We need a lifting carriage with two telescopic forks for our double-mast stacker crane. Customers store stillages of different widths in the same aisle, so the gap between the forks has to change by itself. The loads are 1,200 mm deep, up to 1,500 kg, centred over both forks, with 250 mm clear underneath. The forks must reach 1,500 mm to either side from centre, at 30 m/min or better with a load. Fork centres should go from 550 to 1,700 mm in under 15 seconds, forks empty. The crane may only drive off once the forks have proved they are centred within 5 mm.

The crane is fixed. Each mast is 410 mm across its roller tracks, with track centres 3,584 mm apart along the aisle. Each mast also has a 16 mm rail blade, and the blade faces are 3,305 mm apart. One loop of 12 mm rope comes down at each mast, its two falls 312 mm apart, 3,110 mm from one loop to the other. The aisle leaves 1,800 mm of width. Keep the height under 1,650 mm, the load face no more than 750 mm above the underside, and the empty mass under 1,600 kg. You get 400 V three-phase from inverters in the crane's cabinet, 2.75 kW of motors in all, plus 24 V. It works indoors, in dust. EN 528 applies: if a rope goes slack or the carriage overspeeds, it must catch itself on the masts. The crane already has the governor and slack-rope contacts that sense this.

We'll build about 40 a year. It's a mid-priced product, so spend where it carries load and nowhere else. We're a steel fabrication and machining shop. There's no budget for moulds or casting patterns, and we have only one gantry mill that takes long parts.

**Design reasoning**

**What 1,500 kg does at arm's length**

The load case that matters is both forks out to the same side. I settle on a reach of 1,650 mm, so the payload tips the carriage with 1,500 × 9.81 × 1.65 = 24.3 kN m. The moving stages' own weight adds about 2.6 kN m. Everything from the fork rollers to the mast rollers is sized from this.

The second case is a catch. My mass budget is 1,200 kg, but adding up the pieces gives about 1,370 kg, so I size with the larger figure. Each rope loop then carries (1,370 + 1,500) × 9.81 / 2 = 14 kN, and a catch at 2 g doubles that to 28 kN at each mast.

**One moving stage or two**

A single moving stage would be simplest. With 100 mm of clearance each side in the 1,800 mm aisle it can be 1,600 mm long. Moved out 1,500 mm, it keeps only 100 mm in its guide, and the tail must be held down with 7.36 kN × 700 / 100 = 52 kN per fork. Two moving stages solve this. The middle stage, 1,530 mm long, moves 825 mm, and two opposed leaf chains over its pulleys move the top stage another 825 mm. The middle stage still has 710 mm inside the fixed stage.

At full reach the payload puts 7.36 × (1,650 − 220) / (735 − 220) = 20 kN on each fork's front support rollers, shared by two 62 mm yoke rollers. The rear stud rollers hold down 13 kN, also shared by two.

The middle stage carries the races for the rollers below it and holds the rollers for the stage above. Welded from plates, it would pull out of line just where the races must be true. I mill it in one piece from 42CrMo4 on the gantry, 80 a year, and cut the races last. The top stage is a folded 4 mm S355 channel with two milled 42CrMo4 tracks screwed in.

**Driving both forks from one motor**

A motor on each fork would need electronic matching and power cables that move with the forks. Instead, one 2.2 kW gearmotor sits on the centre bearer and turns a 6 × 28 × 34 spline shaft, and a pinion in each fork slides along it. The forks cannot get out of step, and only sensor cable runs through the energy chains.

A single gear under the middle of the rack would lose it after 760 mm. The train therefore ends in two idlers 250 mm apart, and one is always in mesh.

- **Needed:** accelerating 1,580 kg at 0.5 m/s² takes 0.8 kN. I allow 5% of the payload's weight as drag, 0.7 kN. The chains double this at the racks, to about 3 kN.
- **Available:** 310 N m / 0.05 m × 0.9 = 5.6 kN.
- **Speed:** 64 rpm × π × 0.1 m × 2 = 40 m/min.
- **Jam:** the friction limiter slips at 400 N m. If one fork takes it all, the tooth force is 8 kN and an idler bearing sees 2 × 8 / cos 20° = 17 kN. The double-row 3305 is good for 20 kN static. The shaft's 28 mm root sees about 93 MPa.

**Changing the gap**

Loads are centred, so the forks can move as mirror images. One 50 × 16 ball screw, half right-hand and half left-hand, does that with one 0.55 kW motor. At 187 rpm each fork moves 50 mm/s. The screw's first whirling speed over its 2.4 m span is near 900 rpm.

A ball screw does not hold itself, so the motor has a brake. When the crane accelerates at 0.5 m/s², both forks push the same way. On opposite threads their torques cancel, and (1,500 + 430) × 0.5 = 1 kN of thrust reaches the fixed bearing. A jam is limited by a sprocket that slips at 10 N m: 10 × 2π × 0.85 / 0.016 = 3.3 kN, under the bearing's 3.9 kN.

The forks ride on four size 65 profile rails with one block each. A front block sees 7.36 × (1,650 + 562) / 1,124 = 14.5 kN, far below what that size carries. The guides weigh 105 kg, and they are the first place to save mass and money: a smaller size has to be worked out before release. Each rail lies in a milled bed with a datum side, in a 20 mm deck plate that is pocketed to 6 mm where nothing bolts on. A toothed belt clamped to one fork turns an absolute encoder, so the gap is known after a power cut.

**The frame between the masts**

A flat platform would have no height over which to resist tipping. I use a U: a base 3,200 × 1,450 mm with an upright 1,410 mm high at each end. The guide rollers are then 937 mm apart in height, and each loaded one presses its mast with about 26.9 / 0.937 / 2 = 14 kN. I would not put that on a polyurethane tyre of this size. The rollers are C45, 180 × 52 mm, with about 350 MPa of contact pressure. Each turns on two 6209 bearings. The 25 mm axle spigot sees 14 kN × 34 mm / 1,534 mm³ = 310 MPa, so the axle is 42CrMo4. Fatigue at its sharp shoulder, with the nut's preload, is still to be calculated. Slotted brackets and jack screws set the clearance to the mast.

The side beams are 110 × 220 × 4 mm S355 tube. With the forks at their closest, two front rails load one beam: 14.5 kN × 1.26 m / 151,000 mm³ = 121 MPa from the payload, and the tapped holes add a few per cent. Own weight and weld fatigue must still be added. Sawn tube and laser-cut plate, welded, need no tooling. The deck pads are faced to one plane after welding.

Rope spacing fixes the sheave at 26 rope diameters. It has an acetal rim on a steel hub, and a shroud keeps a slack rope in the groove.

**Catching it level**

One safety gear at one mast would have to take all 56 kN about 1.67 m off centre. The face rollers, 1,168 mm apart, would then see about 80 kN. Two bought wedge gears, one at each mast, catch it level if they trip together. Nothing links them yet: if one sticks, the other's 28 kN only balances the loaded carriage's weight and can't stop it, so a linking shaft must be added. A solenoid holds each trip spring off. The crane's governor and slack-rope contacts cut its 24 V supply, and if that supply fails, the gears trip too. In each gear two wedges rise 21 mm on 1:7 slopes and close the 20 mm slot to 14 mm, past the 16 mm blade.

**Switches and cables**

Each fork has eight inductive switches. Two must both see a 42 mm flag across a 40 mm pitch, which proves the middle stage centred within 1 mm and, as long as the leaf chains are sound, the top within 2 mm. A slack or broken chain would escape them, so two more, at the same pitch, look for a 46 mm flag on the top stage itself. If each switch turns at the middle of its face, both see it only within (46 − 40) / 2 = 3 mm of centre, and the crane is held until all four switches are made. A slow switch acts 245 mm before the middle stage's stroke ends, an end switch 3 mm past it, and polyurethane pads stop it at 15 mm past. Nine of the eleven cables to the junction box run in cleats under the decks. The box holds remote I/O and a socket for the crane's supply.

**Building and servicing it**

The frame is welded and coated. The forks are built on the bench. The decks are joined by the centre bearer and take the rails, the fork motor and then the forks. Spline and screw are passed through, and a channel closes each end. Each bearing housing is tightened with its fork run up to it. This fork unit is tried on its own, lowered in and held by 28 M12 bolts. Sheaves, rollers, safety gears and wiring follow. The spline shaft is in two lengths, so the motor or limiter can be changed on the crane.

**Check against the brief**

- Payload 1,500 kg: sized for; proof load to be tested.
- Reach 1,500 mm: met, 1,650 mm each way.
- Loaded speed 30 m/min: met by calculation, 40 m/min; the drag allowance is to be tested.
- Centres 550 to 1,700 mm: met, 500 to 1,900 mm. That change takes 575 / 50 = 11.5 s plus ramps, under 15 s.
- Centred within 5 mm: not shown yet. The flags give 3 mm, on the top stage itself, so that a slack or broken leaf chain can't leave it off centre unseen, but where the switches really turn must be measured and the flags cut to suit.
- Under the load, 250 mm: to be tested. The forks take 206 mm from load face to the flags' lower edges, and the 44 mm left must cover lift-off and the sag at full reach.
- Aisle 1,800 mm: met, 1,608 mm over the fork bumpers.
- Height 1,650 mm: met, 1,465 mm over the lifting eyes.
- Load face 750 mm: met, 652 mm.
- Mass 1,600 kg: met on my tally of 1,370 kg; to be weighed.
- Motors 2.75 kW: met, 2.2 + 0.55 kW.
- Masts and ropes: met in nominal size, 410 mm between rollers, 3,584 mm between their centres, ropes 312 and 3,110 mm apart. The face rollers fill the 3,305 mm between the blades without play, so they need thinner axle pads with shims.
- EN 528 catch: not met yet; the linking shaft must be added, then the catch tested.
- Dust: sealed bearings and rail wipers; to be proved in service.
- Cost: not costed.
- One gantry mill: open; its hours for 80 middle stages, 80 racks, 160 tracks, 160 side plates, 80 tread plates, 80 deck plates and 40 frames a year are to be added up.

The end pads suit creep speed, not a full-speed hit, so they rely on the forks slowing in time. With the slow switches alone, a failed one could let the load slide about 0.1 m along the forks and strike what stands behind it. So the controls also slow the forks by the absolute encoder on the spline shaft, from the same 245 mm before the stroke ends. The pads are then hit at full speed only if switch and encoder both fail, or the controls themselves. That last case stays open: it needs a separate safety-rated slowdown, or pads that take full speed.

I accept two weak spots. A whole fork comes out only with the fork unit lifted off, because the screw passes through its side plates. And the forks are too deep for ordinary pallets unless these stand on raised supports.

design.py (build123d, millimetres) builds the pieces and their assembly, and ends with product, the parts list, where each made piece names the folder of its shop programs. Part 1 of 5:

FILE: design.py
"""Lifting carriage of a double-mast stacker crane, with two telescopic forks whose spacing is powered."""

import math
from collections import defaultdict
from functools import cache
from typing import NamedTuple

from build123d import *


X, Y, Z = Vector(1, 0, 0), Vector(0, 1, 0), Vector(0, 0, 1)
BOTH = (-1, 1)

# ---- Base frame
BASE_L, BASE_W, BASE_H = 3200, 1450, 220
BEAM_W, UPRIGHT_T = 110, 90
TUBE_WALL, TUBE_R = 4, 6
OUTER_X = BASE_L / 2
INNER_X = OUTER_X - UPRIGHT_T
UPRIGHT_X = OUTER_X - UPRIGHT_T / 2
SIDE_Y = BASE_W / 2
BEAM_Y = SIDE_Y - BEAM_W / 2
WELL_Y = SIDE_Y - BEAM_W
PORT_D, PORT_Z, PORT_PAIR = 36, 83, 150
PORT_XS = [x + s * PORT_PAIR / 2 for x in (-1395, -855, 0, 855, 1395) for s in BOTH]
TIE_RAIL_XS, TIE_RAIL_Z = (-1310, -855, 0, 855, 1310), 146
TIE_RAIL_L, TIE_RAIL_W, TIE_RAIL_T, TIE_RAIL_OUT, TIE_RAIL_FOOT = 370, 10, 8, 20, 14
LOOP_T, LOOP_BAR, LOOP_W, LOOP_OUT, LOOP_R, LOOP_Z = 5, 4, 46, 19, 6, 112
COVER_T, END_FRAME_T, END_FRAME_RIM, COVER_SCREWS = 3, 6, 22, (62, 186)
STUB_END = SIDE_Y - END_FRAME_T
STUB_HOLES = ((11, 697), (-22, 661))
VENT_D, VENT_Y = 10, 490  # lets the air out of a brace in the coating oven
CROSS_X, CROSS_W, CROSS_T = 1332, 40, 4
STRUT_Y, STRUT_W, STRUT_H, STRUT_WALL = 185, 40, 80, 3
GUSSET_L, GUSSET_W, GUSSET_T, GUSSET_NIB = 110, 180, 5, 12

# ---- Uprights
UPRIGHT_H, UPRIGHT_W, POST_W, CAP_T = 1410, 750, 140, 15
POST_Y = (UPRIGHT_W - POST_W) / 2
OPENING = UPRIGHT_W - 2 * POST_W
POST_PORT_Z, POST_PORT_X, POST_TAP_ZS, POST_LOOP_Z = 1135, 10, (1290, 1368), 1186
FACE_PORT_D, FACE_PORT_Z, FACE_LOOP_Y, FACE_LOOP_ZS = 28, 805, 280, (740, 855)
FACE_TAPS = ((255, 626), (315, 626), (255, 682), (315, 682), (278, 911), (278, 963))
EYE_Y = 290
TOP_BEAM_H, LOW_TIE_H = 180, 160
WINDOW_W, WINDOW_H, WINDOW_R, WINDOW_DROP = 130, 116, 8, 80
BRACE_T, BRACE_INSET, BRACE_R = 3, 4, 4
BRACE_W = UPRIGHT_T - 2 * (BRACE_T + BRACE_INSET)
BRACE_KNEE, BRACE_H, BRACE_LEDGE = 310, 892, 30
BRACE_LINE = [(WELL_Y, BASE_H), (WELL_Y, BRACE_KNEE), (UPRIGHT_W / 2 + BRACE_LEDGE, BRACE_H), (UPRIGHT_W / 2, BRACE_H)]
SAFETY_Z, SAFETY_H, SAFETY_D, SAFETY_T, SAFETY_RIB_Y = 615, 120, 80, 8, 74
SAFETY_X = UPRIGHT_X + SAFETY_D / 2
SAFETY_PORTS, SAFETY_PORT_Z = ((148, 16), (-94, 10), (-113, 10), (-132, 10)), 578  # y and diameter

# ---- Safety gears: one at each mast, so that the carriage is caught level, with 28 kN on each at 2 g
SAFETY_SCREWS, GEAR_BODY, GEAR_FOOT_H, GEAR_FOOT_T, GEAR_SWITCH = (84, 42), (120, 100, 100), 72, 7, (95, 11, 45)
BLADE_GAP, BLADE_Z = 20, 54  # round the 16 mm blade of the mast's rail
WEDGE_W, WEDGE_H, WEDGE_T, WEDGE_FLOOR, WEDGE_LIFT, WEDGE_SLOPE = 30, 50, 38, -46, 21, 1 / 7  # the lift closes the gap to 14
YOKE_W, YOKE_T, YOKE_ZS, PLUNGER_D, PLUNGER_L, PLUNGER_Z, MAGNET_CAP = 50, 6, (20, 84), 12, 56, 32, (40, 6)
GEAR_SEAT_T, GEAR_SEAT_H, GEAR_SEAT_CREST, GEAR_SEAT_TOE = 15, 76, 170, 15  # on the left low tie
SAFETY_GEAR_ZS = {-1: BASE_H + GEAR_SEAT_H - GEAR_FOOT_H / 2, 1: SAFETY_Z}

# ---- Rope sheaves
SHEAVE_Z, SHEAVE_D, SHEAVE_T, ROPE_D, ROPE_Y = 970, 336, 34, 12, 156
SHEAVE_EYE_D, SHEAVE_EYE_PCD, SHEAVE_EYES = 64, 196, 6
SHEAVE_HUB_D, SHEAVE_FLANGE_D, SHEAVE_SCREW_PCD = 100, 148, 128
SHROUD_GAP, SHROUD_T, SHROUD_W, SHROUD_WRAP = 3, 3, 64, 170  # keeps a slack rope in the groove
ROPE_GROOVE_R, ROPE_FLANK = 6.5, 22.5  # DIN 15061 groove, over 1.5 ropes deep
BACK_T, BACK_BOTTOM, BACK_TOP, BACK_CREST, BACK_CREST_W = 5, 825, 1133, 1160, 290
SLIT_W, SLIT_L, SLIT_H, SLIT_Y, SLIT_DZ = 8, 200, 72, 50, 100
BOSS_D, BOSS_L, SHEAVE_SPACER_L = 55, 19, 12
BLOCK_W, BLOCK_H, BLOCK_L, BLOCK_SCREWS = 30, 60, 69, 32
BLOCK_Y = (OPENING - BLOCK_W) / 2
BEARER_T, BEARER_L, BEARER_ARM, BEARER_DROP, BEARER_ROOT, BEARER_TIP = 8, 466, 70, 180, 180, 125
KEEPER_L, KEEPER_W, KEEPER_T, KEEPER_SCREWS, PIN_SCREWS = 150, 25, 6, 120, 24
GUARD_W, GUARD_H, GUARD_T, GUARD_SLOT, GUARD_SCREWS = 530, 364, 4, (170, 26), (504, 160)
ROPE_HOLE_D, GUIDE_L, GUIDE_W, GUIDE_T, GUIDE_SCREWS = 32, 110, 74, 6, (50, 84)
RIVET_NUT = (11, 16)  # M8: hole and length as set

# ---- Mast rollers
ROLLER_D, ROLLER_W, ROLLER_Y, ROLLER_ZS = 180, 52, 295, (333, 1270)
ROLLER_LIP, ROLLER_LIP_D = 5, 76
RECESS_DS, RECESS_DEEP, RECESS_R = (104, 160), 41, 4  # between a roller's hub and its rim
PAD_W, PAD_H, PAD_T, PAD_WINDOW = 130, 240, 20, (96, 132)
FOOT_W, FOOT_H, FOOT_T, FOOT_BOLTS, FOOT_SLOT, FOOT_WINDOW = 116, 220, 15, (60, 172), 6, (68, 94)
BOX_H, BOX_W, BOX_L, BOX_T, BOX_WEB_T, NOSE_T = 126, 106, 111, 8, 8, 12
NOSE_RIM = 5
LUG_L, LUG_H, LUG_T, JACK_PITCH, JACK_X = 130, 36, 12, 70, 9
STOP_BAR_L, STOP_BAR_W, STOP_BAR_T = 100, 36, 10
AXLE_THREAD, AXLE_THREAD_L, AXLE_SPIGOT_D, AXLE_COLLAR_D, AXLE_COLLAR_L = 24, 40, 25, 55, 10
SPANNER_HOLE_D, SPANNER_HOLE_DEEP, SPANNER_HOLES = 6, 8, 28  # a pin spanner holds the axle against its nut
SHIELD_D, SHIELD_T = 134, 3
FACE_AXLE_L, FACE_AXLE_FLAT, FACE_AXLE_T, FACE_BOLT_Y = 196, 64, 19, 84
AXLE_PAD_W, AXLE_PAD_H, AXLE_PAD_T = 30, 40, 12

# ---- Standard parts: bore, outside, width
B3305, B6205, B6209, B61909 = (25, 62, 25.4), (25, 52, 15), (45, 85, 19), (45, 68, 12)
NUTR2052, NUTR2562 = (20, 52, 25), (25, 62, 25)
STEEL_GRIP, ACETAL_GRIP = 0.02, 0.1  # interference on a bearing ring that turns under its load, and of a sheave on its hub
CHAIN_PULLEY = (20, 92, 18)
STUD_ROLLER_D, STUD_ROLLER_W, STUD_D, STUD_L, STUD_THREAD_L = 40, 21.6, 18, 36.5, 19  # NUKR40
STUD_SPACER = (26, 9)  # covers the stud's plain shank behind the wall
# Circlips by seat: groove diameter, groove width, ring thickness (DIN 471 and DIN 472)
CLIP = {25: (23.9, 1.3, 1.2), 45: (42.5, 1.85, 1.75), 52: (55, 2.15, 2), 62: (65, 2.15, 2), 85: (88.5, 3.15, 3)}
# Parallel keys by shaft: width, height, length, depth in the shaft (DIN 6885)
KEYS = {25: (8, 7, 22, 4), 60: (18, 11, 50, 7)}

# ---- Deck, rails and cross members
DECK_PAD_T, DECK_PAD_WINDOW, PAD_BOLTS = 8, (154, 65), 7
DECK_L, DECK_IN, DECK_OUT, DECK_T = 2530, 475, 710, 20
DECK_Y = (DECK_IN + DECK_OUT) / 2
DECK_Z = BASE_H + DECK_PAD_T
DECK_TOP = DECK_Z + DECK_T
DECK_BOLT_Y, DECK_BOLT_PITCH = 652, 188
DECK_BOLT_XS = [DECK_BOLT_PITCH * (k + 0.5) for k in range(-PAD_BOLTS, PAD_BOLTS)]
DECK_PAD_X, DECK_PAD_Y = PAD_BOLTS * DECK_BOLT_PITCH / 2, (WELL_Y + DECK_OUT) / 2
DECK_PAD_L, DECK_PAD_W = DECK_L - 2 * DECK_PAD_X, DECK_OUT - WELL_Y  # it reaches the beam's inner wall, so that the rail prises the bolts least
SPARE_HOLE_XS, SPARE_HOLE_Y = (1160, 1240), 523
RAIL_Y, RAIL_X, RAIL_L, RAIL_H, RAIL_PITCH, RAIL_SEAT = 562, 595, 950, 53, 75, 31
RAIL_XS = [RAIL_PITCH * k for k in range(-6, 7)]
RAIL_FLANK = [(31.5, 0), (31.5, 14), (22, 22), (22, 30), (31.5, 38), (31.5, 45), (24, 53)]
RAIL_CAP_D, RAIL_CAP_T = 26, 5
BED_DEEP, BED_PLAY, POCKET_R = 4, 2, 8  # each rail's milled bed, whose outer side is its datum
RAIL_Z = DECK_TOP - BED_DEEP
RUNNER_W, RUNNER_H, RUNNER_L, RUNNER_GAP, RUNNER_SCREWS, RUNNER_CAP_L, WIPER_L = 126, 90, 144, 14, (70, 76), 18, 10
WIPER_SCREWS, WIPER_NIPPLE_Z = [(s * 44, 45) for s in BOTH], 64
RUNNER_TOP = RAIL_Z + RUNNER_H
CHANNEL_X, CHANNEL_Z, CHANNEL_H, CHANNEL_W, CHANNEL_T = 1212, 180, 160, 50, 6
CHEEK_T, CHEEK_L, CHEEK_TIP, CHEEK_SCREW_XS = 10, 290, 48, (90, 170, 250)
CHEEK_Y = DECK_IN - CHEEK_T
CHEEK_SCREW_Z = DECK_Z + DECK_T / 2
CENTRE_T, CENTRE_BOTTOM, CENTRE_TOP, CENTRE_WAIST = 10, 70, 256, 140
BELT_SLOT, BEARER_EYES, BEARER_EYE_D, BEARER_EYE_Z = (50, 16), (-330, -260, -190, -120), 50, 182
CENTRE_CHEEK_L, CENTRE_CHEEK_H, CENTRE_CHEEK_SCREWS = 100, 130, 64
STOP_Y, STOP_W, STOP_T, STOP_H, STOP_FOOT, STOP_R = 502, 54, 6, 122, 66, 8
STOP_SCREW_X, STOP_SCREWS, BUFFER_D, BUFFER_L, BUFFER_Z = 30, 34, 25, 20, RUNNER_TOP + 4
CLEAT_XS = [RAIL_X + RAIL_PITCH * k for k in (-4.5, 0.5, 5.5)]
CABLE_LANES, CABLE_SLOTS, CABLE_DROP = (505, 520, 535, 550, 580), (10.4, 6.4, 6.4, 6.4, 6.4), 8  # under each deck
CLEAT_YS, CLEAT_H, CLEAT_T, CLEAT_SCREW_YS = (494, 604), 18, 10, (565, 595)
# Pockets in each deck's underside, between its bolts, between its cleats and beyond its rails: x, y, length and width
DECK_POCKETS = [(x + DECK_BOLT_PITCH / 2, DECK_PAD_Y, 140, 62) for x in DECK_BOLT_XS[:-1]] + [(s * x, 502, 320, 36) for s in BOTH for x in (445, 820)]
DECK_POCKETS += [(x, 572, 160, 62) for x in (-1170, 0, 1170)]
DECK_POCKET_DEEP = 14

# ---- Spacing drive
FORK_X, FORK_X_MIN, FORK_X_MAX = 350, 250, 950
SCREW_Z, SCREW_D, SCREW_ROOT_D, SCREW_LEAD, THREAD_FROM, THREAD_TURNS = 203, 50, 42, 16, 270, 56
HOUSING_D, HOUSING_FLANGE_D, HOUSING_FLANGE_T, HOUSING_LIP, HOUSING_LIP_D, HOUSING_PCD = 72, 96, 10, 4, 44, 84
HOUSING_MOUTH, BEARING_FLOAT = 6, 3  # both shafts are fixed at the tail channel and float at the drive channel
HOUSING_L = HOUSING_LIP + B6205[2] + HOUSING_MOUTH
JOURNAL_X = CHANNEL_X - HOUSING_L + HOUSING_LIP
SHAFT_HOLE_D, SHOULDER_D, LOCK_NUT_D, LOCK_NUT_T = 44, 32, 38, 9
NUT_D, NUT_L, NUT_FLANGE_D, NUT_FLANGE_T, NUT_PCD = 75, 84, 110, 16, 93  # DIN 69051 ball nut
HANGER_L, HANGER_W, HANGER_BOTTOM, HANGER_TOP, HANGER_CHAMFER = 100, 140, 140, 380, 15
HANGER_SCREWS = [(s * 45, z) for s in BOTH for z in (290, 345)]
HANGER_SEAT, HANGER_TAP_ZS, HANGER_TAP_X = 69, (215, 247, 279), 25
HANGER_POCKET, HANGER_POCKET_Z, HANGER_POCKET_DEEP = (58, 112, 12), 310, 78
MOTOR_Y, MOTOR_PCD, MOTOR_PILOT_D = -292, 100, 50
SPROCKET_PCD, SPROCKET_X, LINK_H, LINK_W = 73, 1246, 12, 17  # ISO 606 08B-1, 18 teeth
CHAIN_GUARD_L, CHAIN_GUARD_H, CHAIN_GUARD_T, CHAIN_GUARD_R = 440, 144, 1.5, 3
CHAIN_GUARD_SCREWS, CHAIN_GUARD_SCREW_Z, PILLAR_L = 400, 240, 40
STRIKER_L, STRIKER_W, STRIKER_T, TONGUE_W = 220, 30, 7.5, 80
BELT_Y, BELT_W, BELT_T, BELT_X, BELT_TAKE_UP = 415, 25, 4.5, 1140, 6
BELT_PITCH, BELT_PULLEY_TEETH, BELT_R = 10, 35, 52.2  # T10 pulley, with the radius at the foot of its teeth
BELT_BACK, BELT_GAP_W, BELT_FLANK = 2, 6.5, 70  # DIN 7721 T10
CLAMP_T, CLAMP_L, CLAMP_SCREWS, CLAMP_GROOVE = 10, 64, 44, (32, 6)
BELT_Z = RUNNER_TOP - BELT_T - BELT_R
BELT_ARM_Y, BELT_ARM_T, BELT_ARM_R, BELT_ARM_FOOT = 393, 6, 8, 54
BELT_ARM_BOTTOM, BELT_ARM_SCREW_ZS, BELT_ARM_SCREW_Y = 150, (168, 198), 425
BELT_ARMS = {-1: (104, 156), 1: (122, 176)}  # length and height of the idler's bracket and of the encoder's
PULLEY_HALF, PULLEY_HUB, PULLEY_HUB_D, PULLEY_BORE, PULLEY_SCREW_Z = BELT_W / 2 + 3, 29, 40, 20, 22
BELT_REACH = BELT_Y - BELT_ARM_Y + BELT_ARM_T
ENCODER_STUB, STATOR_PCD = (12, 30), 65  # for a 58 mm encoder with a blind hollow shaft and a stator coupling

# ---- Energy chains
TRAY_W, TRAY_H, TRAY_T, TRAY_R, TRAY_Z, TRAY_TAB_W, TRAY_TAB_H, TRAY_SCREWS = 76, 36, 2, 2, 165, 56, 34, 32
TRAY_L = CHANNEL_X - CENTRE_T / 2
TRAY_SCREW_Z, TRAY_SETBACK = TRAY_Z - 22, 24
ECHAIN_W, ECHAIN_H, ECHAIN_WALL, ECHAIN_PITCH, ECHAIN_BEND_X, ECHAIN_FIXED_X, ECHAIN_END, TOW_T = 60, 30, 6, 44, 755, 260, 50, 4

# ---- Fork drive
SPLINE_Y, SPLINE_Z = 125, 155
SPLINE_D, SPLINE_ROOT_D, SPLINE_W = 34, 28, 7  # ISO 14, 6 x 28 x 34
SPLIT_X, MUFF_D, MUFF_L = 174, 52, 54  # the shaft parts here: its lengths are drawn back to change the motor or the limiter on the crane
SPLINE_END = CHANNEL_X + CHANNEL_T + HOUSING_L
FORK_MOTOR_PCD, FORK_MOTOR_OFFSET, FORK_MOTOR_PILOT_D, HOLLOW_D = 130, 158, 80, 60
MODULE, PINION_TEETH, IDLER_TEETH, GEAR_W, BACKLASH = 4, 25, 36, 25, 0.2
PRESSURE, ROOT_R = math.radians(20), 1.5
PINION_R, IDLER_R = MODULE * PINION_TEETH / 2, MODULE * IDLER_TEETH / 2
OUTPUT_Y, IDLER_LIP_D, GEAR_PIN_COLLAR_D, PINION_HUB_D = 125, 55, 32, 50
IDLER_HUB_D, IDLER_HUB_L, IDLER_EYE_D, IDLER_EYE_PCD, IDLER_EYES = 76, 37, 18, 97, 8
RETAINER_D, RETAINER_BORE, RETAINER_T, RETAINER_PCD, RETAINER_PLAY = 100, 62, 3, 84, 0.4

# ---- Fixed stage
STROKE, RESERVE = 825, 15  # each stage's working stroke, and its free run from there to the pads
TRAVEL = STROKE + RESERVE
SADDLE_L, SADDLE_TONGUE, SADDLE_TOP, SADDLE_SCREW_ZS, SADDLE_SCREW_SEAT, SEAT_Z = 104, 46, 434, (390, 418), 8.5, 371
SADDLE_Z = RUNNER_TOP + STRIKER_T
SADDLE_T = SEAT_Z - SADDLE_Z
CASE_GAP, CASE_T, CASE_L, CASE_TOP, CASE_BOTTOM, CASE_FOOT_Y = 60, 10, 1540, 518, 385, 490
CASE_U = CASE_GAP / 2 + CASE_T
SUMP = [(-120, CASE_BOTTOM), (-45, 165), (40, 92), (187, 92), (187, 345)]
SUMP_R, SUMP_T, SCREW_HOLE_D = 3, 1.5, 60
LOWER_Z, LOWER_YS, GUIDE_PAD_YS, GUIDE_PAD_D = 497, (220, 440, 660), (110, 550), 28
CASE_WINDOWS, CASE_WINDOW_H, CASE_WINDOW_Z = ((0, 160), (-330, 165), (357, 110)), 45, 480.5  # y and length
SUPPORT_Y, SUPPORT_Z = 735, 425
SPACER_D, DISC_D, DISC_T = 25, 36, 8
SPACER_SPOTS = [(s * y, 432) for s in BOTH for y in (620, 668)] + [(46, 122), (255, 432)]
END_SCREW_ZS, ANCHOR_Z, EAR_Z, EAR_U = (391, 505), 530, 541, 13.5
CLEVIS_L, ANCHOR_STUD_L, ANCHOR_STANDOFF = 24, 64, 40  # 33 mm of take-up, more than the two pitches by which a leaf chain is shortened
BUMPER_D, BUMPER_L, BUMPER_Z = 42, 24, 458
SENSOR_RAIL, SENSOR_RAIL_W, SENSOR_RAIL_T, SENSOR_Z = (-325, -38), 25, 3, 436
SLOW_SENSOR_Y, SENSOR_LAG, SENSOR_SCREWS, SENSOR_RAIL_SCREW_YS = 185, 3, 20, (-305, -245)
HOME_Y, HOME_Z, HOME_PITCH, HOME_WINDOW, HOME_BAR = 355, 426, 40, 1, (74, 25, 12)  # the two home switches
TOP_HOME_Y, TOP_HOME_WINDOW, TOP_HOME_BAR, TOP_HOME_SCREWS = -425, 3, (104, 25, 20), 90  # the two that see the top stage
BLANK_SCREW_YS, BLANK_SCREW_Z = (-360, 149, 319), 432
HUB_Y, HUB_Z, HUB_SCREWS = 345, 410, 70

# ---- Middle stage
MIDDLE_L, MIDDLE_W, SKIRT_Z, SKIRT_T, WEB_Z, WEB_T = 1530, 140, 456, 25, 551, 10
GROOVE_H, LOWER_FLOOR_U = STUD_ROLLER_D + 0.4, 62.5
WALL_U, WALL_T, WALL_L, WALL_TOP, TAB_TOP, TAB_L = 41, 10, 1410, 620, 636, 60
UPPER_Z, UPPER_YS, STAGGER = 600, (160, 395, 660), 15
UPPER_PAD_Y = 230  # with the side rollers, these pads guide the top stage at two places at every reach
PULLEY_Y, PULLEY_Z, LANE_U, LEAF_R, LEAF_H, PULLEY_SLOT = 560, 589, 22, 46, 12.1, (18, 110)
NOSE_Y, NOSE_U, NOSE_CAP = 736, 37.3, (122, 56, 8)
NOSE_BLOCK, NOSE_BLOCK_SCREWS, POST_COLLAR_D, POST_COLLAR_L = (20, 50, 48), 30, 25, 3
POST_ECCENTRIC, TOMMY_HOLE_D, TOMMY_HOLES = 1, 3, 15  # a turn of its post with a pin spanner sets each side roller to its track
NOSE_PLATE, NOSE_PLATE_RISE, NOSE_PLATE_SCREWS = (80, 56, 3), 6, 64
RACK_H, RACK_TEETH, RACK_SCREW_YS = 30, 121, (50, 270, 470, 698)
RACK_PITCH_Z = WEB_Z - RACK_H + MODULE
DOG_W, DOG_H, DOG_L, DOG_Y, DOG_SCREWS, GREASE_HOLE_D = 16, 30, 80, 666, 56, 12
STOP_PAD, ANCHOR_PAD, CUSHION_L = (14, 28), (12, 20), 25  # 95 Shore A: the limiter's force puts 9 MPa on them
FLAG_H, FLAG_T, FLAG_DROP, FLAG_SCREWS, FLAG_SCREW_Z = 30, 8, SENSOR_Z - HOME_Z, 24, 466
FLAG_L = HOME_PITCH + 2 * HOME_WINDOW
TOP_FLAG_L, TOP_FLAG_H = HOME_PITCH + 2 * TOP_HOME_WINDOW, 166  # it hangs as low as the home flag, clear of the dogs' screws
RELIEF_U, RELIEF_Y, RELIEF_Z = 58, 590, 528  # the skirts are thinned at their neutral axis
SKIRT_LEAD_L, SKIRT_LEAD_SLOPE, SKIRT_LEAD_R = 30, 0.05, 40  # ramps where rollers enter the grooves
POINTER_Y, POINTER_Z, POINTER_W, POINTER_H, POINTER_BAR, POINTER_T, POINTER_SCREWS = -160, 556, 64, 40, 12, 2, 44

# ---- Top stage
TOP_L, TOP_W, TOP_Z, TOP_H, TOP_T, TOP_R = 1450, 160, 648, 80, 4, 10
TRACK_W, TRACK_H, TRACK_GROOVE, TRACK_LEAD, TRACK_RAMP = 34, 55, 21.5, (15, 2), (40, 14)
TRACK_SCREW_YS = [s * y for s in BOTH for y in (100, 320, 350, 380, 520, 662, 692)]
NIPPLE_Y = 590
ANCHOR_W, ANCHOR_H, ANCHOR_L, ANCHOR_Y, ANCHOR_U, ANCHOR_SCREW_U, ANCHOR_SCREWS = 28, 22, 60, 680, 27, 34, 36
TOP_STUD_L = 20
TREAD_L, TREAD_W, TREAD_T, TREAD_PITCH, TREAD_GROOVE, TREAD_DEEP = 1400, 120, 4, 40, 6, 1
TREAD_SCREWS = [(s * 40, y) for s in BOTH for y in (-620, -220, 220, 620)]

# ---- Junction box
JBOX_L, JBOX_W, JBOX_H, JBOX_WALL, JBOX_Z, JBOX_SCREWS, LID_SCREWS = 120, 300, 120, 4, 90, (220, 60), (100, 280)
JBOX_X = INNER_X - JBOX_L / 2
FRAME_EARTH, CHANNEL_EARTH = (-215, 100), (-230, 150)  # y and z of the earthing studs
GLAND_YS, GLAND_Z, UPPER_GLAND_Y, UPPER_GLAND_Z = [30 * k for k in range(-4, 5)], 115, 15, 143


# ======================================================================== Features

ON_FLOOR = (Align.CENTER, Align.CENTER, Align.MIN)
HANGING = (Align.CENTER, Align.CENTER, Align.MAX)
PITCH = {3: 0.5, 4: 0.7, 5: 0.8, 6: 1, 8: 1.25, 10: 1.5, 12: 1.75, 16: 2, 24: 3}
TAP_DRILL = {3: 2.5, 4: 3.3, 5: 4.2, 6: 5, 8: 6.8, 10: 8.5, 12: 10.2, 16: 14}
CLEARANCE = {3: 3.4, 4: 4.5, 5: 5.5, 6: 6.6, 8: 9, 10: 11, 12: 13.5, 16: 17.5}  # ISO 273 medium
POINT = 0.3  # a 118 degree drill's point, in diameters
HOLES, TURNED, FOLDED = {}, {}, {}  # the features of each piece, for its programs


class Bore(NamedTuple):
    """A hole from its mouth inward. kind: plain, tap, ream or flat (bottomed). sink: the countersink's diameter.
    run: how far a slot is drawn out each way along z."""
    kind: str
    d: float
    at: Vector
    along: Vector
    depth: float
    blind: bool = False
    sink: float = 0
    run: float = 0

    @property
    def drilled(self):
        """How deep the drill's full diameter goes in a blind hole."""
        return self.depth + {"tap": 3 * PITCH.get(self.d, 0), "ream": 2}.get(self.kind, 0)


def plain(d, at, along, depth, run=0):
    return Bore("plain", d, Vector(at), along, depth, run=run)


def blind(d, at, along, depth):
    return Bore("plain", d, Vector(at), along, depth, True)


def clear(m, at, along, depth, sunk=False):
    """A clearance hole for a metric screw; sunk for an ISO 10642 head."""
    return Bore("plain", CLEARANCE[m], Vector(at), along, depth, sink=2.24 * m * sunk)


def tapped(m, at, along, depth, blind=False):
    return Bore("tap", m, Vector(at), along, depth, blind)


def reamed(d, at, along, depth, blind=False):
    return Bore("ream", d, Vector(at), along, depth, blind, sink=d + 1)


def counterbore(d, at, along, depth):
    return Bore("flat", d, Vector(at), along, depth, True)


def grid(dx, dy, nx=2, ny=2):
    """The points of a centred rectangular pattern."""
    return [(dx * (i - (nx - 1) / 2), dy * (j - (ny - 1) / 2)) for i in range(nx) for j in range(ny)]


def ring(pcd, count, start=45, about=(0, 0)):
    """The points of a bolt circle."""
    turns = [math.radians(start + 360 * k / count) for k in range(count)]
    return [(about[0] + pcd / 2 * math.cos(t), about[1] + pcd / 2 * math.sin(t)) for t in turns]


def outline(points, plane=Plane.XY):
    """A sketch of one polygon, whichever way round its corners run."""
    points = list(points)
    if sum(a[0] * b[1] - a[1] * b[0] for a, b in zip(points, points[1:] + points[:1])) < 0:
        points.reverse()
    with BuildSketch(plane) as sketch:
        Polygon(*points, align=None)
    return sketch.sketch


def drill(piece, holes):
    """Cuts the holes out of the part being built."""
    HOLES[piece] = holes
    cutters = []
    for hole in holes:
        if hole.run:
            with BuildSketch(Plane(hole.at, x_dir=Z, z_dir=hole.along)) as slot:
                SlotCenterToCenter(2 * hole.run, hole.d)
            extrude(slot.sketch, amount=hole.depth, mode=Mode.SUBTRACT)
            continue
        r = hole.d / 2
        side = [(hole.sink / 2, 0), (r, hole.sink / 2 - r)] if hole.sink else [(r, 0)]
        side.append((r, hole.depth))
        if hole.blind and hole.kind != "flat":
            core = TAP_DRILL[hole.d] if hole.kind == "tap" else hole.d - 0.2
            side += [(core / 2, hole.depth), (core / 2, hole.drilled), (0, hole.drilled + POINT * core)]
        else:
            side.append((0, hole.depth))
        section = Face(Wire.make_polygon([(r, 0, z) for r, z in [(0, 0), *side]]))
        cutters.append(Solid.revolve(section, 360, Axis.Z).moved(Plane(hole.at, z_dir=hole.along).location))
    add(cutters, mode=Mode.SUBTRACT)


def stepped(steps, edge, inward):
    """The (r, z) line along steps of (diameter, length), with a chamfer on each outer corner."""
    line, z, way = [], 0, -1 if inward else 1
    for k, (d, length) in enumerate(steps):
        r, top = d / 2, z + length
        starts = k == 0 or way * (d - steps[k - 1][0]) > 2 * edge
        ends = k == len(steps) - 1 or way * (d - steps[k + 1][0]) > 2 * edge
        line += [(r - way * edge, z), (r, z + edge)] if starts else [(r, z)]
        line += [(r, top - edge), (r - way * edge, top)] if ends else [(r, top)]
        z = top
    return line


def turn(piece, outside, inside=(), grooves=(), edge=0.5):
    """Revolves steps of (diameter, length) from z = 0 up. grooves: (seat diameter, z of the lower flank) for circlips."""
    outer = stepped(outside, edge, False)
    inner = stepped(inside, min(edge, 1), True) if inside else [(0, 0), (0, outer[-1][1])]
    TURNED[piece] = {"outer": outer, "inner": inner if inside else [], "grooves": grooves}
    revolve(outline(outer + inner[::-1], Plane.XZ), Axis.Z)
    for seat, z in grooves:
        bottom, width, _ = CLIP[seat]
        mouth = seat + math.copysign(1, seat - bottom)
        revolve(outline([(bottom / 2, z), (mouth / 2, z), (mouth / 2, z + width), (bottom / 2, z + width)], Plane.XZ), Axis.Z, mode=Mode.SUBTRACT)


def shifted(line, by):
    """An open polyline moved sideways, to its left."""
    ways = [(Vector(b) - Vector(a)).normalized() for a, b in zip(line, line[1:])]
    normals = [Z.cross(way) for way in ways]
    mitres = [(a + b) / (1 + a.dot(b)) for a, b in zip(normals[:1] + normals, normals + normals[-1:])]
    return [(p[0] + by * m.X, p[1] + by * m.Y) for p, m in zip(line, mitres)]


def fold(piece, line, thickness, radius, width):
    """A strip, centred across y, whose outside follows the line in x and z and turns left at each bend."""
    FOLDED[piece] = {"line": line, "thickness": thickness, "radius": radius, "width": width}
    inner = shifted(line, thickness)
    with BuildSketch(Plane.XZ) as section:
        with BuildLine():
            FilletPolyline(*line, radius=radius + thickness)
            FilletPolyline(*inner, radius=radius)
            Line(line[0], inner[0])
            Line(line[-1], inner[-1])
        make_face()
    extrude(section.sketch, amount=width / 2, both=True)


def tube(plane, w, h, wall=TUBE_WALL, r=TUBE_R):
    """The section of a rectangular tube."""
    with BuildSketch(plane) as section:
        RectangleRounded(w, h, r)
        RectangleRounded(w - 2 * wall, h - 2 * wall, r - wall, mode=Mode.SUBTRACT)
    return section.sketch


def plate(w, h, t, r=0):
    """A rectangular plate, centred, on z = 0."""
    with BuildSketch() as blank:
        RectangleRounded(w, h, r) if r else Rectangle(w, h)
    extrude(blank.sketch, amount=t)


def block(x, y, z, mode=Mode.ADD):
    """A box between two values on each axis."""
    with Locations(tuple(sum(span) / 2 for span in (x, y, z))):
        Box(*(abs(span[1] - span[0]) for span in (x, y, z)), mode=mode)


def rod(d, start, end, at=(0, 0), mode=Mode.ADD):
    """A cylinder along z."""
    with Locations((*at, (start + end) / 2)):
        Cylinder(d / 2, abs(end - start), mode=mode)


def gear_outline(teeth):
    """Involute teeth, one of them centred on +x."""
    pitch = MODULE * teeth / 2
    base, tip, root = pitch * math.cos(PRESSURE), pitch + MODULE, pitch - 1.25 * MODULE
    start = max(base, root + ROOT_R)

    def flank(r, tooth, side, aside=0):
        roll = math.acos(base / max(r, start))
        half = (math.pi * MODULE / 2 - BACKLASH) / (2 * pitch) + math.tan(PRESSURE) - PRESSURE - math.tan(roll) + roll
        angle = 2 * math.pi * tooth / teeth + side * (half + aside / r)
        return r * math.cos(angle), r * math.sin(angle)

    radii = [start + (tip + 0.5 - start) * (k / 5) ** 2 for k in range(6)]
    with BuildSketch() as sketch:
        with BuildLine():
            for k in range(teeth):
                for side in BOTH:
                    SagittaArc(flank(root, k, side, ROOT_R), flank(start, k, side), -side * 0.3 * ROOT_R)
                    Spline(*[flank(r, k, side) for r in radii])
                Line(flank(radii[-1], k, -1), flank(radii[-1], k, 1))
                RadiusArc(flank(root, k, 1, ROOT_R), flank(root, k + 1, -1, ROOT_R), -root)
        make_face()
    return sketch.sketch


def spline_corners(play):
    """The corners of the ISO 14 spline's six teeth, with that play on each face."""
    half, corners = SPLINE_W / 2 + play, []
    for k in range(6):
        for d, side in ((SPLINE_ROOT_D, -1), (SPLINE_D, -1), (SPLINE_D, 1), (SPLINE_ROOT_D, 1)):
            r = d / 2 + play
            angle = math.radians(60 * k) + side * math.asin(half / r)
            corners.append((r * math.cos(angle), r * math.sin(angle)))
    return corners


def spline_section(play, plane=Plane.XY):
    with BuildSketch(plane) as section:
        Polygon(*spline_corners(play), align=None)
        Circle(SPLINE_ROOT_D / 2 + play)
    return section.sketch


# ======================================================================== Frame weldment

def make_side_beam():
    with BuildPart() as beam:
        extrude(tube(Plane.YZ, BEAM_W, BASE_H), amount=INNER_X, both=True)
        drill("side_beam", [plain(PORT_D, (x, -BEAM_W / 2, PORT_Z - BASE_H / 2), Y, TUBE_WALL) for x in PORT_XS]
              + [tapped(12, (x, BEAM_Y - DECK_BOLT_Y, BASE_H / 2), -Z, TUBE_WALL) for x in DECK_BOLT_XS])
    return beam.part


STUB_L = STUB_END - UPRIGHT_W / 2


def make_end_stub():
    with BuildPart() as stub:
        extrude(tube(Plane.ZX, BASE_H, UPRIGHT_T), amount=STUB_L)
        drill("end_stub", [tapped(8, (x, y - UPRIGHT_W / 2, BASE_H / 2), -Z, TUBE_WALL) for x, y in STUB_HOLES]
              + [plain(VENT_D, (0, VENT_Y - UPRIGHT_W / 2, BASE_H / 2), -Z, TUBE_WALL)])
    return stub.part


def make_end_frame():
    with BuildPart() as frame:
        with BuildSketch():
            RectangleRounded(UPRIGHT_T, BASE_H, TUBE_R)
            RectangleRounded(UPRIGHT_T - 2 * END_FRAME_RIM, BASE_H - 3 * END_FRAME_RIM, TUBE_R, mode=Mode.SUBTRACT)
        extrude(amount=END_FRAME_T)
        drill("end_frame", [tapped(6, (*p, END_FRAME_T), -Z, END_FRAME_T) for p in grid(*COVER_SCREWS)])
    return frame.part


def make_end_cover():
    with BuildPart() as cover:
        plate(UPRIGHT_T - 2, BASE_H - 4, COVER_T, TUBE_R)
        drill("end_cover", [clear(6, (*p, COVER_T), -Z, COVER_T) for p in grid(*COVER_SCREWS)])
    return cover.part


def post(piece, side, more=()):
    """A post of the upright at +x, on that side in y."""
    with BuildPart() as body:
        extrude(tube(Plane.XY, UPRIGHT_T, POST_W), amount=UPRIGHT_H - CAP_T)
        flank = side * POST_W / 2
        drill(piece, [plain(PORT_D, (POST_PORT_X, flank, POST_PORT_Z), -side * Y, TUBE_WALL), *more]
              + [tapped(8, (POST_PORT_X, flank, z), -side * Y, TUBE_WALL) for z in POST_TAP_ZS]
              + [tapped(4, (-UPRIGHT_T / 2, y - side * POST_Y, SHEAVE_Z + z), X, TUBE_WALL) for y, z in grid(*GUARD_SCREWS, 2, 3) if y * side > 0])
    return body.part


def make_plain_post():
    return post("plain_post", -1)


def make_sensor_post():
    return post("sensor_post", 1, [plain(FACE_PORT_D, (UPRIGHT_T / 2, 0, FACE_PORT_Z), -X, TUBE_WALL)]
                + [tapped(6, (UPRIGHT_T / 2, y - POST_Y, z), -X, TUBE_WALL) for y, z in FACE_TAPS])


def make_post_cap():
    with BuildPart() as cap:
        plate(UPRIGHT_T, POST_W, CAP_T, TUBE_R)
        drill("post_cap", [tapped(12, (0, EYE_Y - POST_Y, CAP_T), -Z, CAP_T)])  # for the lifting eye
    return cap.part


def make_top_beam():
    with BuildPart() as beam:
        extrude(tube(Plane.ZX, TOP_BEAM_H, UPRIGHT_T), amount=OPENING / 2, both=True)
        with BuildSketch(Plane.YZ), Locations((0, TOP_BEAM_H / 2 - WINDOW_DROP)):
            RectangleRounded(WINDOW_W, WINDOW_H, WINDOW_R)
        extrude(amount=UPRIGHT_T, both=True, mode=Mode.SUBTRACT)
        drill("top_beam", [plain(ROPE_HOLE_D, (0, s * ROPE_Y, up * TOP_BEAM_H / 2), -up * Z, TUBE_WALL) for s in BOTH for up in BOTH]
              + [plain(RIVET_NUT[0], (x, s * ROPE_Y + y, TOP_BEAM_H / 2), -Z, TUBE_WALL) for s in BOTH for x, y in grid(*GUIDE_SCREWS)])
    return beam.part


JBOX_SPOTS = [(y, JBOX_Z + JBOX_H / 2 + z) for y, z in grid(*JBOX_SCREWS)]
LOW_TIE_Z = BASE_H - LOW_TIE_H / 2


def make_low_tie():
    with BuildPart() as tie:
        extrude(tube(Plane.ZX, LOW_TIE_H, UPRIGHT_T), amount=OPENING / 2, both=True)
        with BuildSketch(Plane.YZ):
            RectangleRounded(WINDOW_W, WINDOW_H, WINDOW_R)
        extrude(amount=UPRIGHT_T, mode=Mode.SUBTRACT)
        drill("low_tie", [tapped(4, (-UPRIGHT_T / 2, y, z - LOW_TIE_Z), X, TUBE_WALL) for y, z in [*JBOX_SPOTS, FRAME_EARTH]])
    return tie.part


def make_brace_side():
    with BuildPart() as side:
        with BuildSketch() as sketch:
            Polygon((UPRIGHT_W / 2, BASE_H), *BRACE_LINE, align=None)
            fillet([v for v in sketch.vertices() if v.X > UPRIGHT_W / 2 + 1 and v.Y > BASE_H + 1], BRACE_R + BRACE_T)
        extrude(amount=BRACE_T)
    return side.part


def make_brace_back():
    with BuildPart() as back:
        fold("brace_back", BRACE_LINE, BRACE_T, BRACE_R, BRACE_W)
    return back.part


def make_cross_angle():
    with BuildPart() as angle:
        with BuildSketch(Plane.ZX):
            Polygon((0, 0), (CROSS_W, 0), (CROSS_W, CROSS_T), (CROSS_T, CROSS_T), (CROSS_T, CROSS_W), (0, CROSS_W), align=None)
        extrude(amount=WELL_Y, both=True)
    return angle.part


STRUT_L = INNER_X - CROSS_X - CROSS_T


def make_strut():
    with BuildPart() as strut:
        extrude(tube(Plane.YZ, STRUT_W, STRUT_H, STRUT_WALL, 2 * STRUT_WALL), amount=STRUT_L)
    return strut.part


def make_gusset():
    with BuildPart() as gusset:
        with BuildSketch():
            Polygon((GUSSET_NIB, 0), (GUSSET_L, 0), (GUSSET_L, GUSSET_NIB), (GUSSET_NIB, GUSSET_W), (0, GUSSET_W), (0, GUSSET_NIB), align=None)
        extrude(amount=GUSSET_T)
    return gusset.part


def make_deck_pad():
    """Its top is faced level once the frame is welded."""
    with BuildPart() as pad:
        with BuildSketch():
            Rectangle(DECK_PAD_L, DECK_PAD_W)
            with GridLocations(DECK_BOLT_PITCH, 0, PAD_BOLTS - 1, 1):
                RectangleRounded(*DECK_PAD_WINDOW, 6, mode=Mode.SUBTRACT)
        extrude(amount=DECK_PAD_T)
        drill("deck_pad", [tapped(12, (x, DECK_PAD_Y - DECK_BOLT_Y, DECK_PAD_T), -Z, DECK_PAD_T) for x, _ in grid(DECK_BOLT_PITCH, 0, PAD_BOLTS, 1)])
    return pad.part


def make_tie_rail():
    with BuildPart() as rail:
        with BuildSketch():
            with Locations((0, TIE_RAIL_W / 2 - TIE_RAIL_OUT)):
                RectangleRounded(TIE_RAIL_L, TIE_RAIL_W, 2)
            with GridLocations(TIE_RAIL_L / 2 - TIE_RAIL_OUT, 0, 3, 1):
                Rectangle(TIE_RAIL_FOOT, TIE_RAIL_OUT - TIE_RAIL_W, align=(Align.CENTER, Align.MAX))
        extrude(amount=TIE_RAIL_T)
    return rail.part


def make_tie_loop():
    """Its back, on y = 0, is the weld seam."""
    with BuildPart() as loop:
        with BuildSketch() as sketch:
            Rectangle(LOOP_W, LOOP_OUT, align=(Align.CENTER, Align.MIN))
            fillet(sketch.vertices().group_by(Axis.Y)[-1], LOOP_R)
            with Locations((0, LOOP_OUT / 2)):
                RectangleRounded(LOOP_W - 2 * LOOP_BAR, LOOP_OUT - 2 * LOOP_BAR, LOOP_R - LOOP_BAR, mode=Mode.SUBTRACT)
        extrude(amount=LOOP_T)
    return loop.part


def make_sheave_plate():
    with BuildPart() as back:
        with BuildSketch():
            with Locations((0, BACK_BOTTOM - SHEAVE_Z)):
                Rectangle(OPENING, BACK_TOP - BACK_BOTTOM, align=(Align.CENTER, Align.MIN))
                Rectangle(BACK_CREST_W, BACK_CREST - BACK_BOTTOM, align=(Align.CENTER, Align.MIN))
            with GridLocations(0, 2 * SLIT_DZ, 1, 2):
                SlotOverall(SLIT_L, SLIT_W, mode=Mode.SUBTRACT)
            with GridLocations(2 * SLIT_Y, 2 * SLIT_DZ, 2, 2):
                SlotOverall(SLIT_H, SLIT_W, rotation=90, mode=Mode.SUBTRACT)
        extrude(amount=BACK_T)
    return back.part


def make_sheave_boss():
    with BuildPart() as boss:
        turn("sheave_boss", [(BOSS_D + 15, BOSS_L - 6), (BOSS_D, 6)], [(B6209[0] + 0.1, BOSS_L)])
    return boss.part


def make_bearer_block():
    with BuildPart() as body:
        plate(BLOCK_W, BLOCK_H, BLOCK_L)
        drill("bearer_block", [tapped(10, (*p, BLOCK_L), -Z, 20, blind=True) for p in grid(0, BLOCK_SCREWS, 1, 2)])
    return body.part


def channel_section(h, w, t):
    """A channel along y: its back on x = 0, its flanges toward +x."""
    with BuildSketch(Plane.ZX) as section:
        Rectangle(h, w, align=(Align.CENTER, Align.MIN))
        with Locations((0, t)):
            Rectangle(h - 2 * t, w, align=(Align.CENTER, Align.MIN), mode=Mode.SUBTRACT)
    return section.sketch


def make_safety_channel():
    with BuildPart() as channel:
        extrude(channel_section(SAFETY_H, SAFETY_D, SAFETY_T), amount=OPENING / 2, both=True)
        drill("safety_channel", [clear(12, (0, *p), X, SAFETY_T) for p in grid(*SAFETY_SCREWS)]
              + [plain(d, (0, -y, SAFETY_PORT_Z - SAFETY_Z), X, SAFETY_T) for y, d in SAFETY_PORTS])
    return channel.part


def make_safety_rib():
    with BuildPart() as rib:
        with BuildSketch() as sketch:
            Rectangle(SAFETY_D - SAFETY_T, SAFETY_H - 2 * SAFETY_T - 0.4, align=(Align.MIN, Align.CENTER))
            chamfer(sketch.vertices().group_by(Axis.X)[0], SAFETY_T)
        extrude(amount=SAFETY_T)
    return rib.part


def make_gear_seat():
    half = [(OPENING / 2, 0), (OPENING / 2, GEAR_SEAT_TOE), (GEAR_SEAT_CREST / 2, GEAR_SEAT_H)]
    with BuildPart() as seat:
        extrude(outline(half + [(-x, y) for x, y in half[::-1]]), amount=GEAR_SEAT_T)
        drill("gear_seat", [clear(12, (x, SAFETY_GEAR_ZS[-1] - BASE_H + y, GEAR_SEAT_T), -Z, GEAR_SEAT_T) for x, y in grid(*SAFETY_SCREWS)])
    return seat.part


def make_seat_rib():
    reach = SAFETY_X - GEAR_SEAT_T - INNER_X - TUBE_R
    with BuildPart() as rib:
        extrude(outline([(SAFETY_T, 0), (reach, 0), (reach, GEAR_SEAT_TOE), (GEAR_SEAT_TOE, GEAR_SEAT_H), (0, GEAR_SEAT_H), (0, SAFETY_T)]), amount=SAFETY_T)
    return rib.part


def make_rope_shroud():
    inside = SHEAVE_D / 2 + SHROUD_GAP
    with BuildPart() as shroud:
        with BuildSketch(Plane.XZ), Locations((inside, 0)):
            Rectangle(SHROUD_T, SHROUD_W, align=(Align.MIN, Align.MIN))
        revolve(axis=Axis.Z, revolution_arc=SHROUD_WRAP)
    return shroud.part


def make_bracket_pad():
    with BuildPart() as pad:
        with BuildSketch():
            RectangleRounded(PAD_W, PAD_H, 4)
            RectangleRounded(*PAD_WINDOW, 12, mode=Mode.SUBTRACT)
        extrude(amount=PAD_T)
        drill("bracket_pad", [tapped(16, (*p, PAD_T), -Z, PAD_T) for p in grid(*FOOT_BOLTS)])
    return pad.part


def make_jack_lug():
    """Welded to the pad's edge; y = 0 lies on the pad's face."""
    with BuildPart() as lug:
        with BuildSketch() as sketch:
            with Locations((0, -PAD_T)):
                Rectangle(LUG_L, LUG_H + PAD_T, align=(Align.CENTER, Align.MIN))
            fillet(sketch.vertices().group_by(Axis.Y)[-1], 4)
        extrude(amount=LUG_T)
        drill("jack_lug", [tapped(12, (s * JACK_PITCH / 2, JACK_X, LUG_T), -Z, LUG_T) for s in BOTH])
    return lug.part


def make_stop_bar():
    with BuildPart() as bar:
        plate(STOP_BAR_L, STOP_BAR_W, STOP_BAR_T)
    return bar.part


def make_axle_pad():
    with BuildPart() as pad:
        plate(AXLE_PAD_W, AXLE_PAD_H, AXLE_PAD_T, 3)
        drill("axle_pad", [tapped(10, (0, 0, AXLE_PAD_T), -Z, AXLE_PAD_T)])
    return pad.part


# ======================================================================== Mast rollers and sheaves

def make_bracket_foot():
    with BuildPart() as foot:
        with BuildSketch():
            RectangleRounded(FOOT_W, FOOT_H, 4)
            RectangleRounded(*FOOT_WINDOW, 12, mode=Mode.SUBTRACT)  # a socket reaches the axle nut through it
            with GridLocations(*FOOT_BOLTS, 2, 2):
                SlotCenterToCenter(FOOT_SLOT, CLEARANCE[16], mode=Mode.SUBTRACT)
        extrude(amount=FOOT_T)
    return foot.part


def make_bracket_flange():
    with BuildPart() as flange:
        plate(BOX_W, BOX_L, BOX_T)
    return flange.part


def make_bracket_web():
    with BuildPart() as web:
        plate(BOX_H - 2 * BOX_T, BOX_L, BOX_WEB_T)
    return web.part


def make_bracket_nose():
    with BuildPart() as nose:
        plate(BOX_W + 2 * NOSE_RIM, BOX_H + 2 * NOSE_RIM, NOSE_T, 4)
        drill("bracket_nose", [reamed(AXLE_SPIGOT_D, (0, 0, NOSE_T), -Z, NOSE_T)])
    return nose.part


SPIGOT_L = NOSE_T + SHIELD_T + 1  # through the nose and into the washer
THREAD_RELIEF = (19.6, 5)  # DIN 76 undercut of the M24: diameter, width


def make_roller_axle():
    seat, journal = AXLE_THREAD_L + SPIGOT_L + AXLE_COLLAR_L, ROLLER_W - ROLLER_LIP + 1
    with BuildPart() as axle:
        turn("roller_axle", [(AXLE_THREAD, AXLE_THREAD_L), (AXLE_SPIGOT_D - 0.02, SPIGOT_L), (AXLE_COLLAR_D, AXLE_COLLAR_L), (B6209[0] - 0.02, journal)],
             grooves=[(B6209[0], seat + 2 * B6209[2])], edge=1)
        with BuildSketch(Plane.XY.offset(AXLE_THREAD_L)):
            Circle(AXLE_SPIGOT_D / 2)
            Circle(THREAD_RELIEF[0] / 2, mode=Mode.SUBTRACT)
        extrude(amount=-THREAD_RELIEF[1], mode=Mode.SUBTRACT)
        drill("roller_axle", [blind(SPANNER_HOLE_D, (*p, seat + journal), -Z, SPANNER_HOLE_DEEP) for p in grid(SPANNER_HOLES, 0, 2, 1)])
    return axle.part


def make_roller_shield():
    with BuildPart() as shield:
        Cylinder(SHIELD_D / 2, SHIELD_T, align=ON_FLOOR)
        drill("roller_shield", [plain(AXLE_SPIGOT_D + 0.4, (0, 0, SHIELD_T), -Z, SHIELD_T)])
    return shield.part


TWIN_SEAT = [(ROLLER_LIP_D, ROLLER_LIP), (B6209[1] - STEEL_GRIP, ROLLER_W - ROLLER_LIP)]  # for two 6209 bearings
TWIN_GROOVE = [(B6209[1], ROLLER_LIP + 2 * B6209[2])]


def make_guide_roller():
    with BuildPart() as roller:
        turn("guide_roller", [(ROLLER_D, ROLLER_W)], TWIN_SEAT, TWIN_GROOVE, edge=3)
        with BuildSketch(Plane.XZ), Locations((sum(RECESS_DS) / 4, 0)):
            RectangleRounded((RECESS_DS[1] - RECESS_DS[0]) / 2, 2 * RECESS_DEEP, RECESS_R)
        revolve(axis=Axis.Z, mode=Mode.SUBTRACT)
    return roller.part


def make_face_axle():
    middle, (seat, _, width) = FACE_AXLE_L / 2, NUTR2562
    with BuildPart() as axle:
        turn("face_axle", [(seat - 0.02, FACE_AXLE_L)], grooves=[(seat, middle - width / 2 - CLIP[seat][1]), (seat, middle + width / 2)], edge=1)
        for end in BOTH:
            for side in BOTH:
                block((side * FACE_AXLE_T / 2, side * seat), (-seat, seat), (middle + end * FACE_AXLE_FLAT, middle + end * FACE_AXLE_L), Mode.SUBTRACT)
        drill("face_axle", [clear(10, (FACE_AXLE_T / 2, 0, middle + end * FACE_BOLT_Y), -X, FACE_AXLE_T) for end in BOTH])
    return axle.part


SHEAVE_FLANGE_T = (ROLLER_W - SHEAVE_T) / 2
SHEAVE_SPOTS = ring(SHEAVE_SCREW_PCD, SHEAVE_EYES, 180 / SHEAVE_EYES)

def make_sheave_hub():
    with BuildPart() as hub:
        turn("sheave_hub", [(SHEAVE_FLANGE_D, SHEAVE_FLANGE_T), (SHEAVE_HUB_D, ROLLER_W - SHEAVE_FLANGE_T)], TWIN_SEAT, TWIN_GROOVE, edge=1)
        drill("sheave_hub", [tapped(8, (*p, 0), Z, SHEAVE_FLANGE_T) for p in SHEAVE_SPOTS])
    return hub.part


def make_sheave():
    flank = math.radians(ROPE_FLANK)
    r0, z0 = ROPE_Y - ROPE_GROOVE_R * math.sin(flank), ROPE_GROOVE_R * math.cos(flank)
    r1 = SHEAVE_D / 2 + 1
    z1 = z0 + (r1 - r0) * math.tan(flank)
    with BuildPart() as sheave:
        turn("sheave", [(SHEAVE_D, SHEAVE_T)], [(SHEAVE_HUB_D - ACETAL_GRIP, SHEAVE_T)], edge=1)
        with BuildSketch(Plane.XZ), Locations((0, SHEAVE_T / 2)):
            Polygon((r0, z0), (r0, -z0), (r1, -z1), (r1, z1), align=None)
            with Locations((ROPE_Y, 0)):
                Circle(ROPE_GROOVE_R)
        revolve(axis=Axis.Z, mode=Mode.SUBTRACT)
        with PolarLocations(SHEAVE_EYE_PCD / 2, SHEAVE_EYES):
            Cylinder(SHEAVE_EYE_D / 2, SHEAVE_T, align=ON_FLOOR, mode=Mode.SUBTRACT)
        drill("sheave", [clear(8, (*p, SHEAVE_T), -Z, SHEAVE_T) for p in SHEAVE_SPOTS])
    return sheave.part


SHEAVE_PIN_L = BLOCK_L + BEARER_T - 1


def make_sheave_pin():
    with BuildPart() as pin:
        turn("sheave_pin", [(B6209[0] - 0.03, SHEAVE_PIN_L)], edge=1)
        drill("sheave_pin", [tapped(8, (*p, SHEAVE_PIN_L), -Z, 14, blind=True) for p in grid(PIN_SCREWS, 0, 2, 1)])
    return pin.part


def make_sheave_spacer():
    with BuildPart() as spacer:
        turn("sheave_spacer", [(BOSS_D, SHEAVE_SPACER_L)], [(B6209[0] + 0.1, SHEAVE_SPACER_L)])
    return spacer.part


def make_sheave_bearer():
    quarter = [(BEARER_L / 2, BEARER_ARM / 2), (BEARER_ROOT / 2, BEARER_ARM / 2), (BEARER_TIP / 2, BEARER_DROP)]
    half = quarter + [(-x, y) for x, y in quarter[::-1]]
    with BuildPart() as bearer:
        with BuildSketch() as sketch:
            Polygon(*half, *[(-x, -y) for x, y in half], align=None)
            fillet(sketch.vertices(), 6)
        extrude(amount=BEARER_T)
        drill("sheave_bearer", [plain(B6209[0] + 0.3, (0, 0, BEARER_T), -Z, BEARER_T)]
              + [clear(10, (*p, BEARER_T), -Z, BEARER_T) for p in grid(2 * BLOCK_Y, BLOCK_SCREWS)]
              + [tapped(8, (*p, BEARER_T), -Z, BEARER_T) for p in grid(KEEPER_SCREWS, 0, 2, 1)])
    return bearer.part


KEEPER_SPOTS = grid(KEEPER_SCREWS, 0, 2, 1) + grid(PIN_SCREWS, 0, 2, 1)


def make_keeper_bar():
    with BuildPart() as keeper:
        plate(KEEPER_L, KEEPER_W, KEEPER_T, 3)
        drill("keeper_bar", [clear(8, (*p, KEEPER_T), -Z, KEEPER_T) for p in KEEPER_SPOTS])
    return keeper.part


def make_sheave_guard():
    with BuildPart() as guard:
        with BuildSketch():
            RectangleRounded(GUARD_W, GUARD_H, 5)
            SlotOverall(*GUARD_SLOT, mode=Mode.SUBTRACT)
        extrude(amount=GUARD_T)
        drill("sheave_guard", [plain(5.5, (*p, GUARD_T), -Z, GUARD_T) for p in grid(*GUARD_SCREWS, 2, 3)])
    return guard.part


def make_rope_guide():
    with BuildPart() as guide:
        plate(GUIDE_W, GUIDE_L, GUIDE_T, 5)
        drill("rope_guide", [plain(ROPE_D + 8, (0, 0, GUIDE_T), -Z, GUIDE_T)] + [clear(8, (*p, GUIDE_T), -Z, GUIDE_T) for p in grid(*GUIDE_SCREWS)])
    return guide.part


# ======================================================================== Deck and spacing drive

# Each stop: the x of its bracket's face on the +x half, and the way that its buffer points.
STOPS = [(FORK_X_MAX + STRIKER_L / 2 + BUFFER_L, -1), (FORK_X_MIN - STRIKER_L / 2 - BUFFER_L, 1)]
CHANNEL_END = CHANNEL_X + CHANNEL_W
EDGE_SCREW_XS = [s * x for s in BOTH for x in (CENTRE_CHEEK_SCREWS / 2, *(CHANNEL_END - x for x in CHEEK_SCREW_XS))]
BED_L, BED_W, BED_Y = RAIL_L + 2 * (POCKET_R + BED_PLAY), 2 * RAIL_FLANK[0][0] + BED_PLAY, RAIL_Y - BED_PLAY / 2


def make_deck_plate():
    """The near plate, about its own centre; its inner edge is toward +y."""
    width = DECK_OUT - DECK_IN
    with BuildPart() as deck:
        plate(DECK_L, width, DECK_T, 2)
        with BuildSketch(Plane.XY.offset(DECK_T)), Locations(*[(s * RAIL_X, DECK_Y - BED_Y) for s in BOTH]):
            RectangleRounded(BED_L, BED_W, POCKET_R)
        extrude(amount=-BED_DEEP, mode=Mode.SUBTRACT)
        with BuildSketch():
            for x, y, *size in DECK_POCKETS:
                with Locations((x, DECK_Y - y)):
                    RectangleRounded(*size, POCKET_R)
        extrude(amount=DECK_POCKET_DEEP, mode=Mode.SUBTRACT)
        drill("deck_plate", [clear(12, (x, DECK_Y - DECK_BOLT_Y, DECK_T), -Z, DECK_T) for x in DECK_BOLT_XS]
              + [tapped(16, (s * RAIL_X + x, DECK_Y - RAIL_Y, DECK_T), -Z, DECK_T) for s in BOTH for x in RAIL_XS]  # size 65 rail
              + [tapped(8, (s * (x - way * STOP_SCREW_X), DECK_Y - STOP_Y + side * STOP_SCREWS / 2, DECK_T), -Z, DECK_T) for s in BOTH for x, way in STOPS for side in BOTH]
              + [tapped(16, (s * x, DECK_Y - SPARE_HOLE_Y, DECK_T), -Z, DECK_T) for s in BOTH for x in SPARE_HOLE_XS]
              + [tapped(4, (s * x, DECK_Y - y, 0), Z, 10, blind=True) for s in BOTH for x in CLEAT_XS for y in CLEAT_SCREW_YS]
              + [tapped(10, (x, width / 2, DECK_T / 2), -Y, 18, blind=True) for x in EDGE_SCREW_XS])
    return deck.part


def make_cable_cleat():
    """x is the carriage's y; y = 0 lies on the deck's underside."""
    with BuildPart() as cleat:
        with BuildSketch():
            with Locations((CLEAT_YS[0], 0)):
                Rectangle(CLEAT_YS[1] - CLEAT_YS[0], CLEAT_H, align=(Align.MIN, Align.MAX))
            for lane, width in zip(CABLE_LANES, CABLE_SLOTS):
                with Locations((lane, 0)):
                    SlotCenterToCenter(2 * CABLE_DROP, width, rotation=90, mode=Mode.SUBTRACT)
        extrude(amount=CLEAT_T)
        drill("cable_cleat", [clear(4, (y, -CLEAT_H, CLEAT_T / 2), Y, CLEAT_H) for y in CLEAT_SCREW_YS])
    return cleat.part


SHAFTS = [(0, SCREW_Z), (SPLINE_Y, SPLINE_Z)]
TRAY_SPOTS = [(BELT_Y + s * TRAY_SCREWS / 2, TRAY_SCREW_Z) for s in BOTH]
BELT_ARM_SPOTS = [(-BELT_ARM_SCREW_Y, z) for z in BELT_ARM_SCREW_ZS]
MOTOR_SPOTS = ring(MOTOR_PCD, 4, about=(MOTOR_Y, SCREW_Z))
PILLAR_SPOTS = [((MOTOR_Y + s * CHAIN_GUARD_SCREWS) / 2, CHAIN_GUARD_SCREW_Z) for s in BOTH]
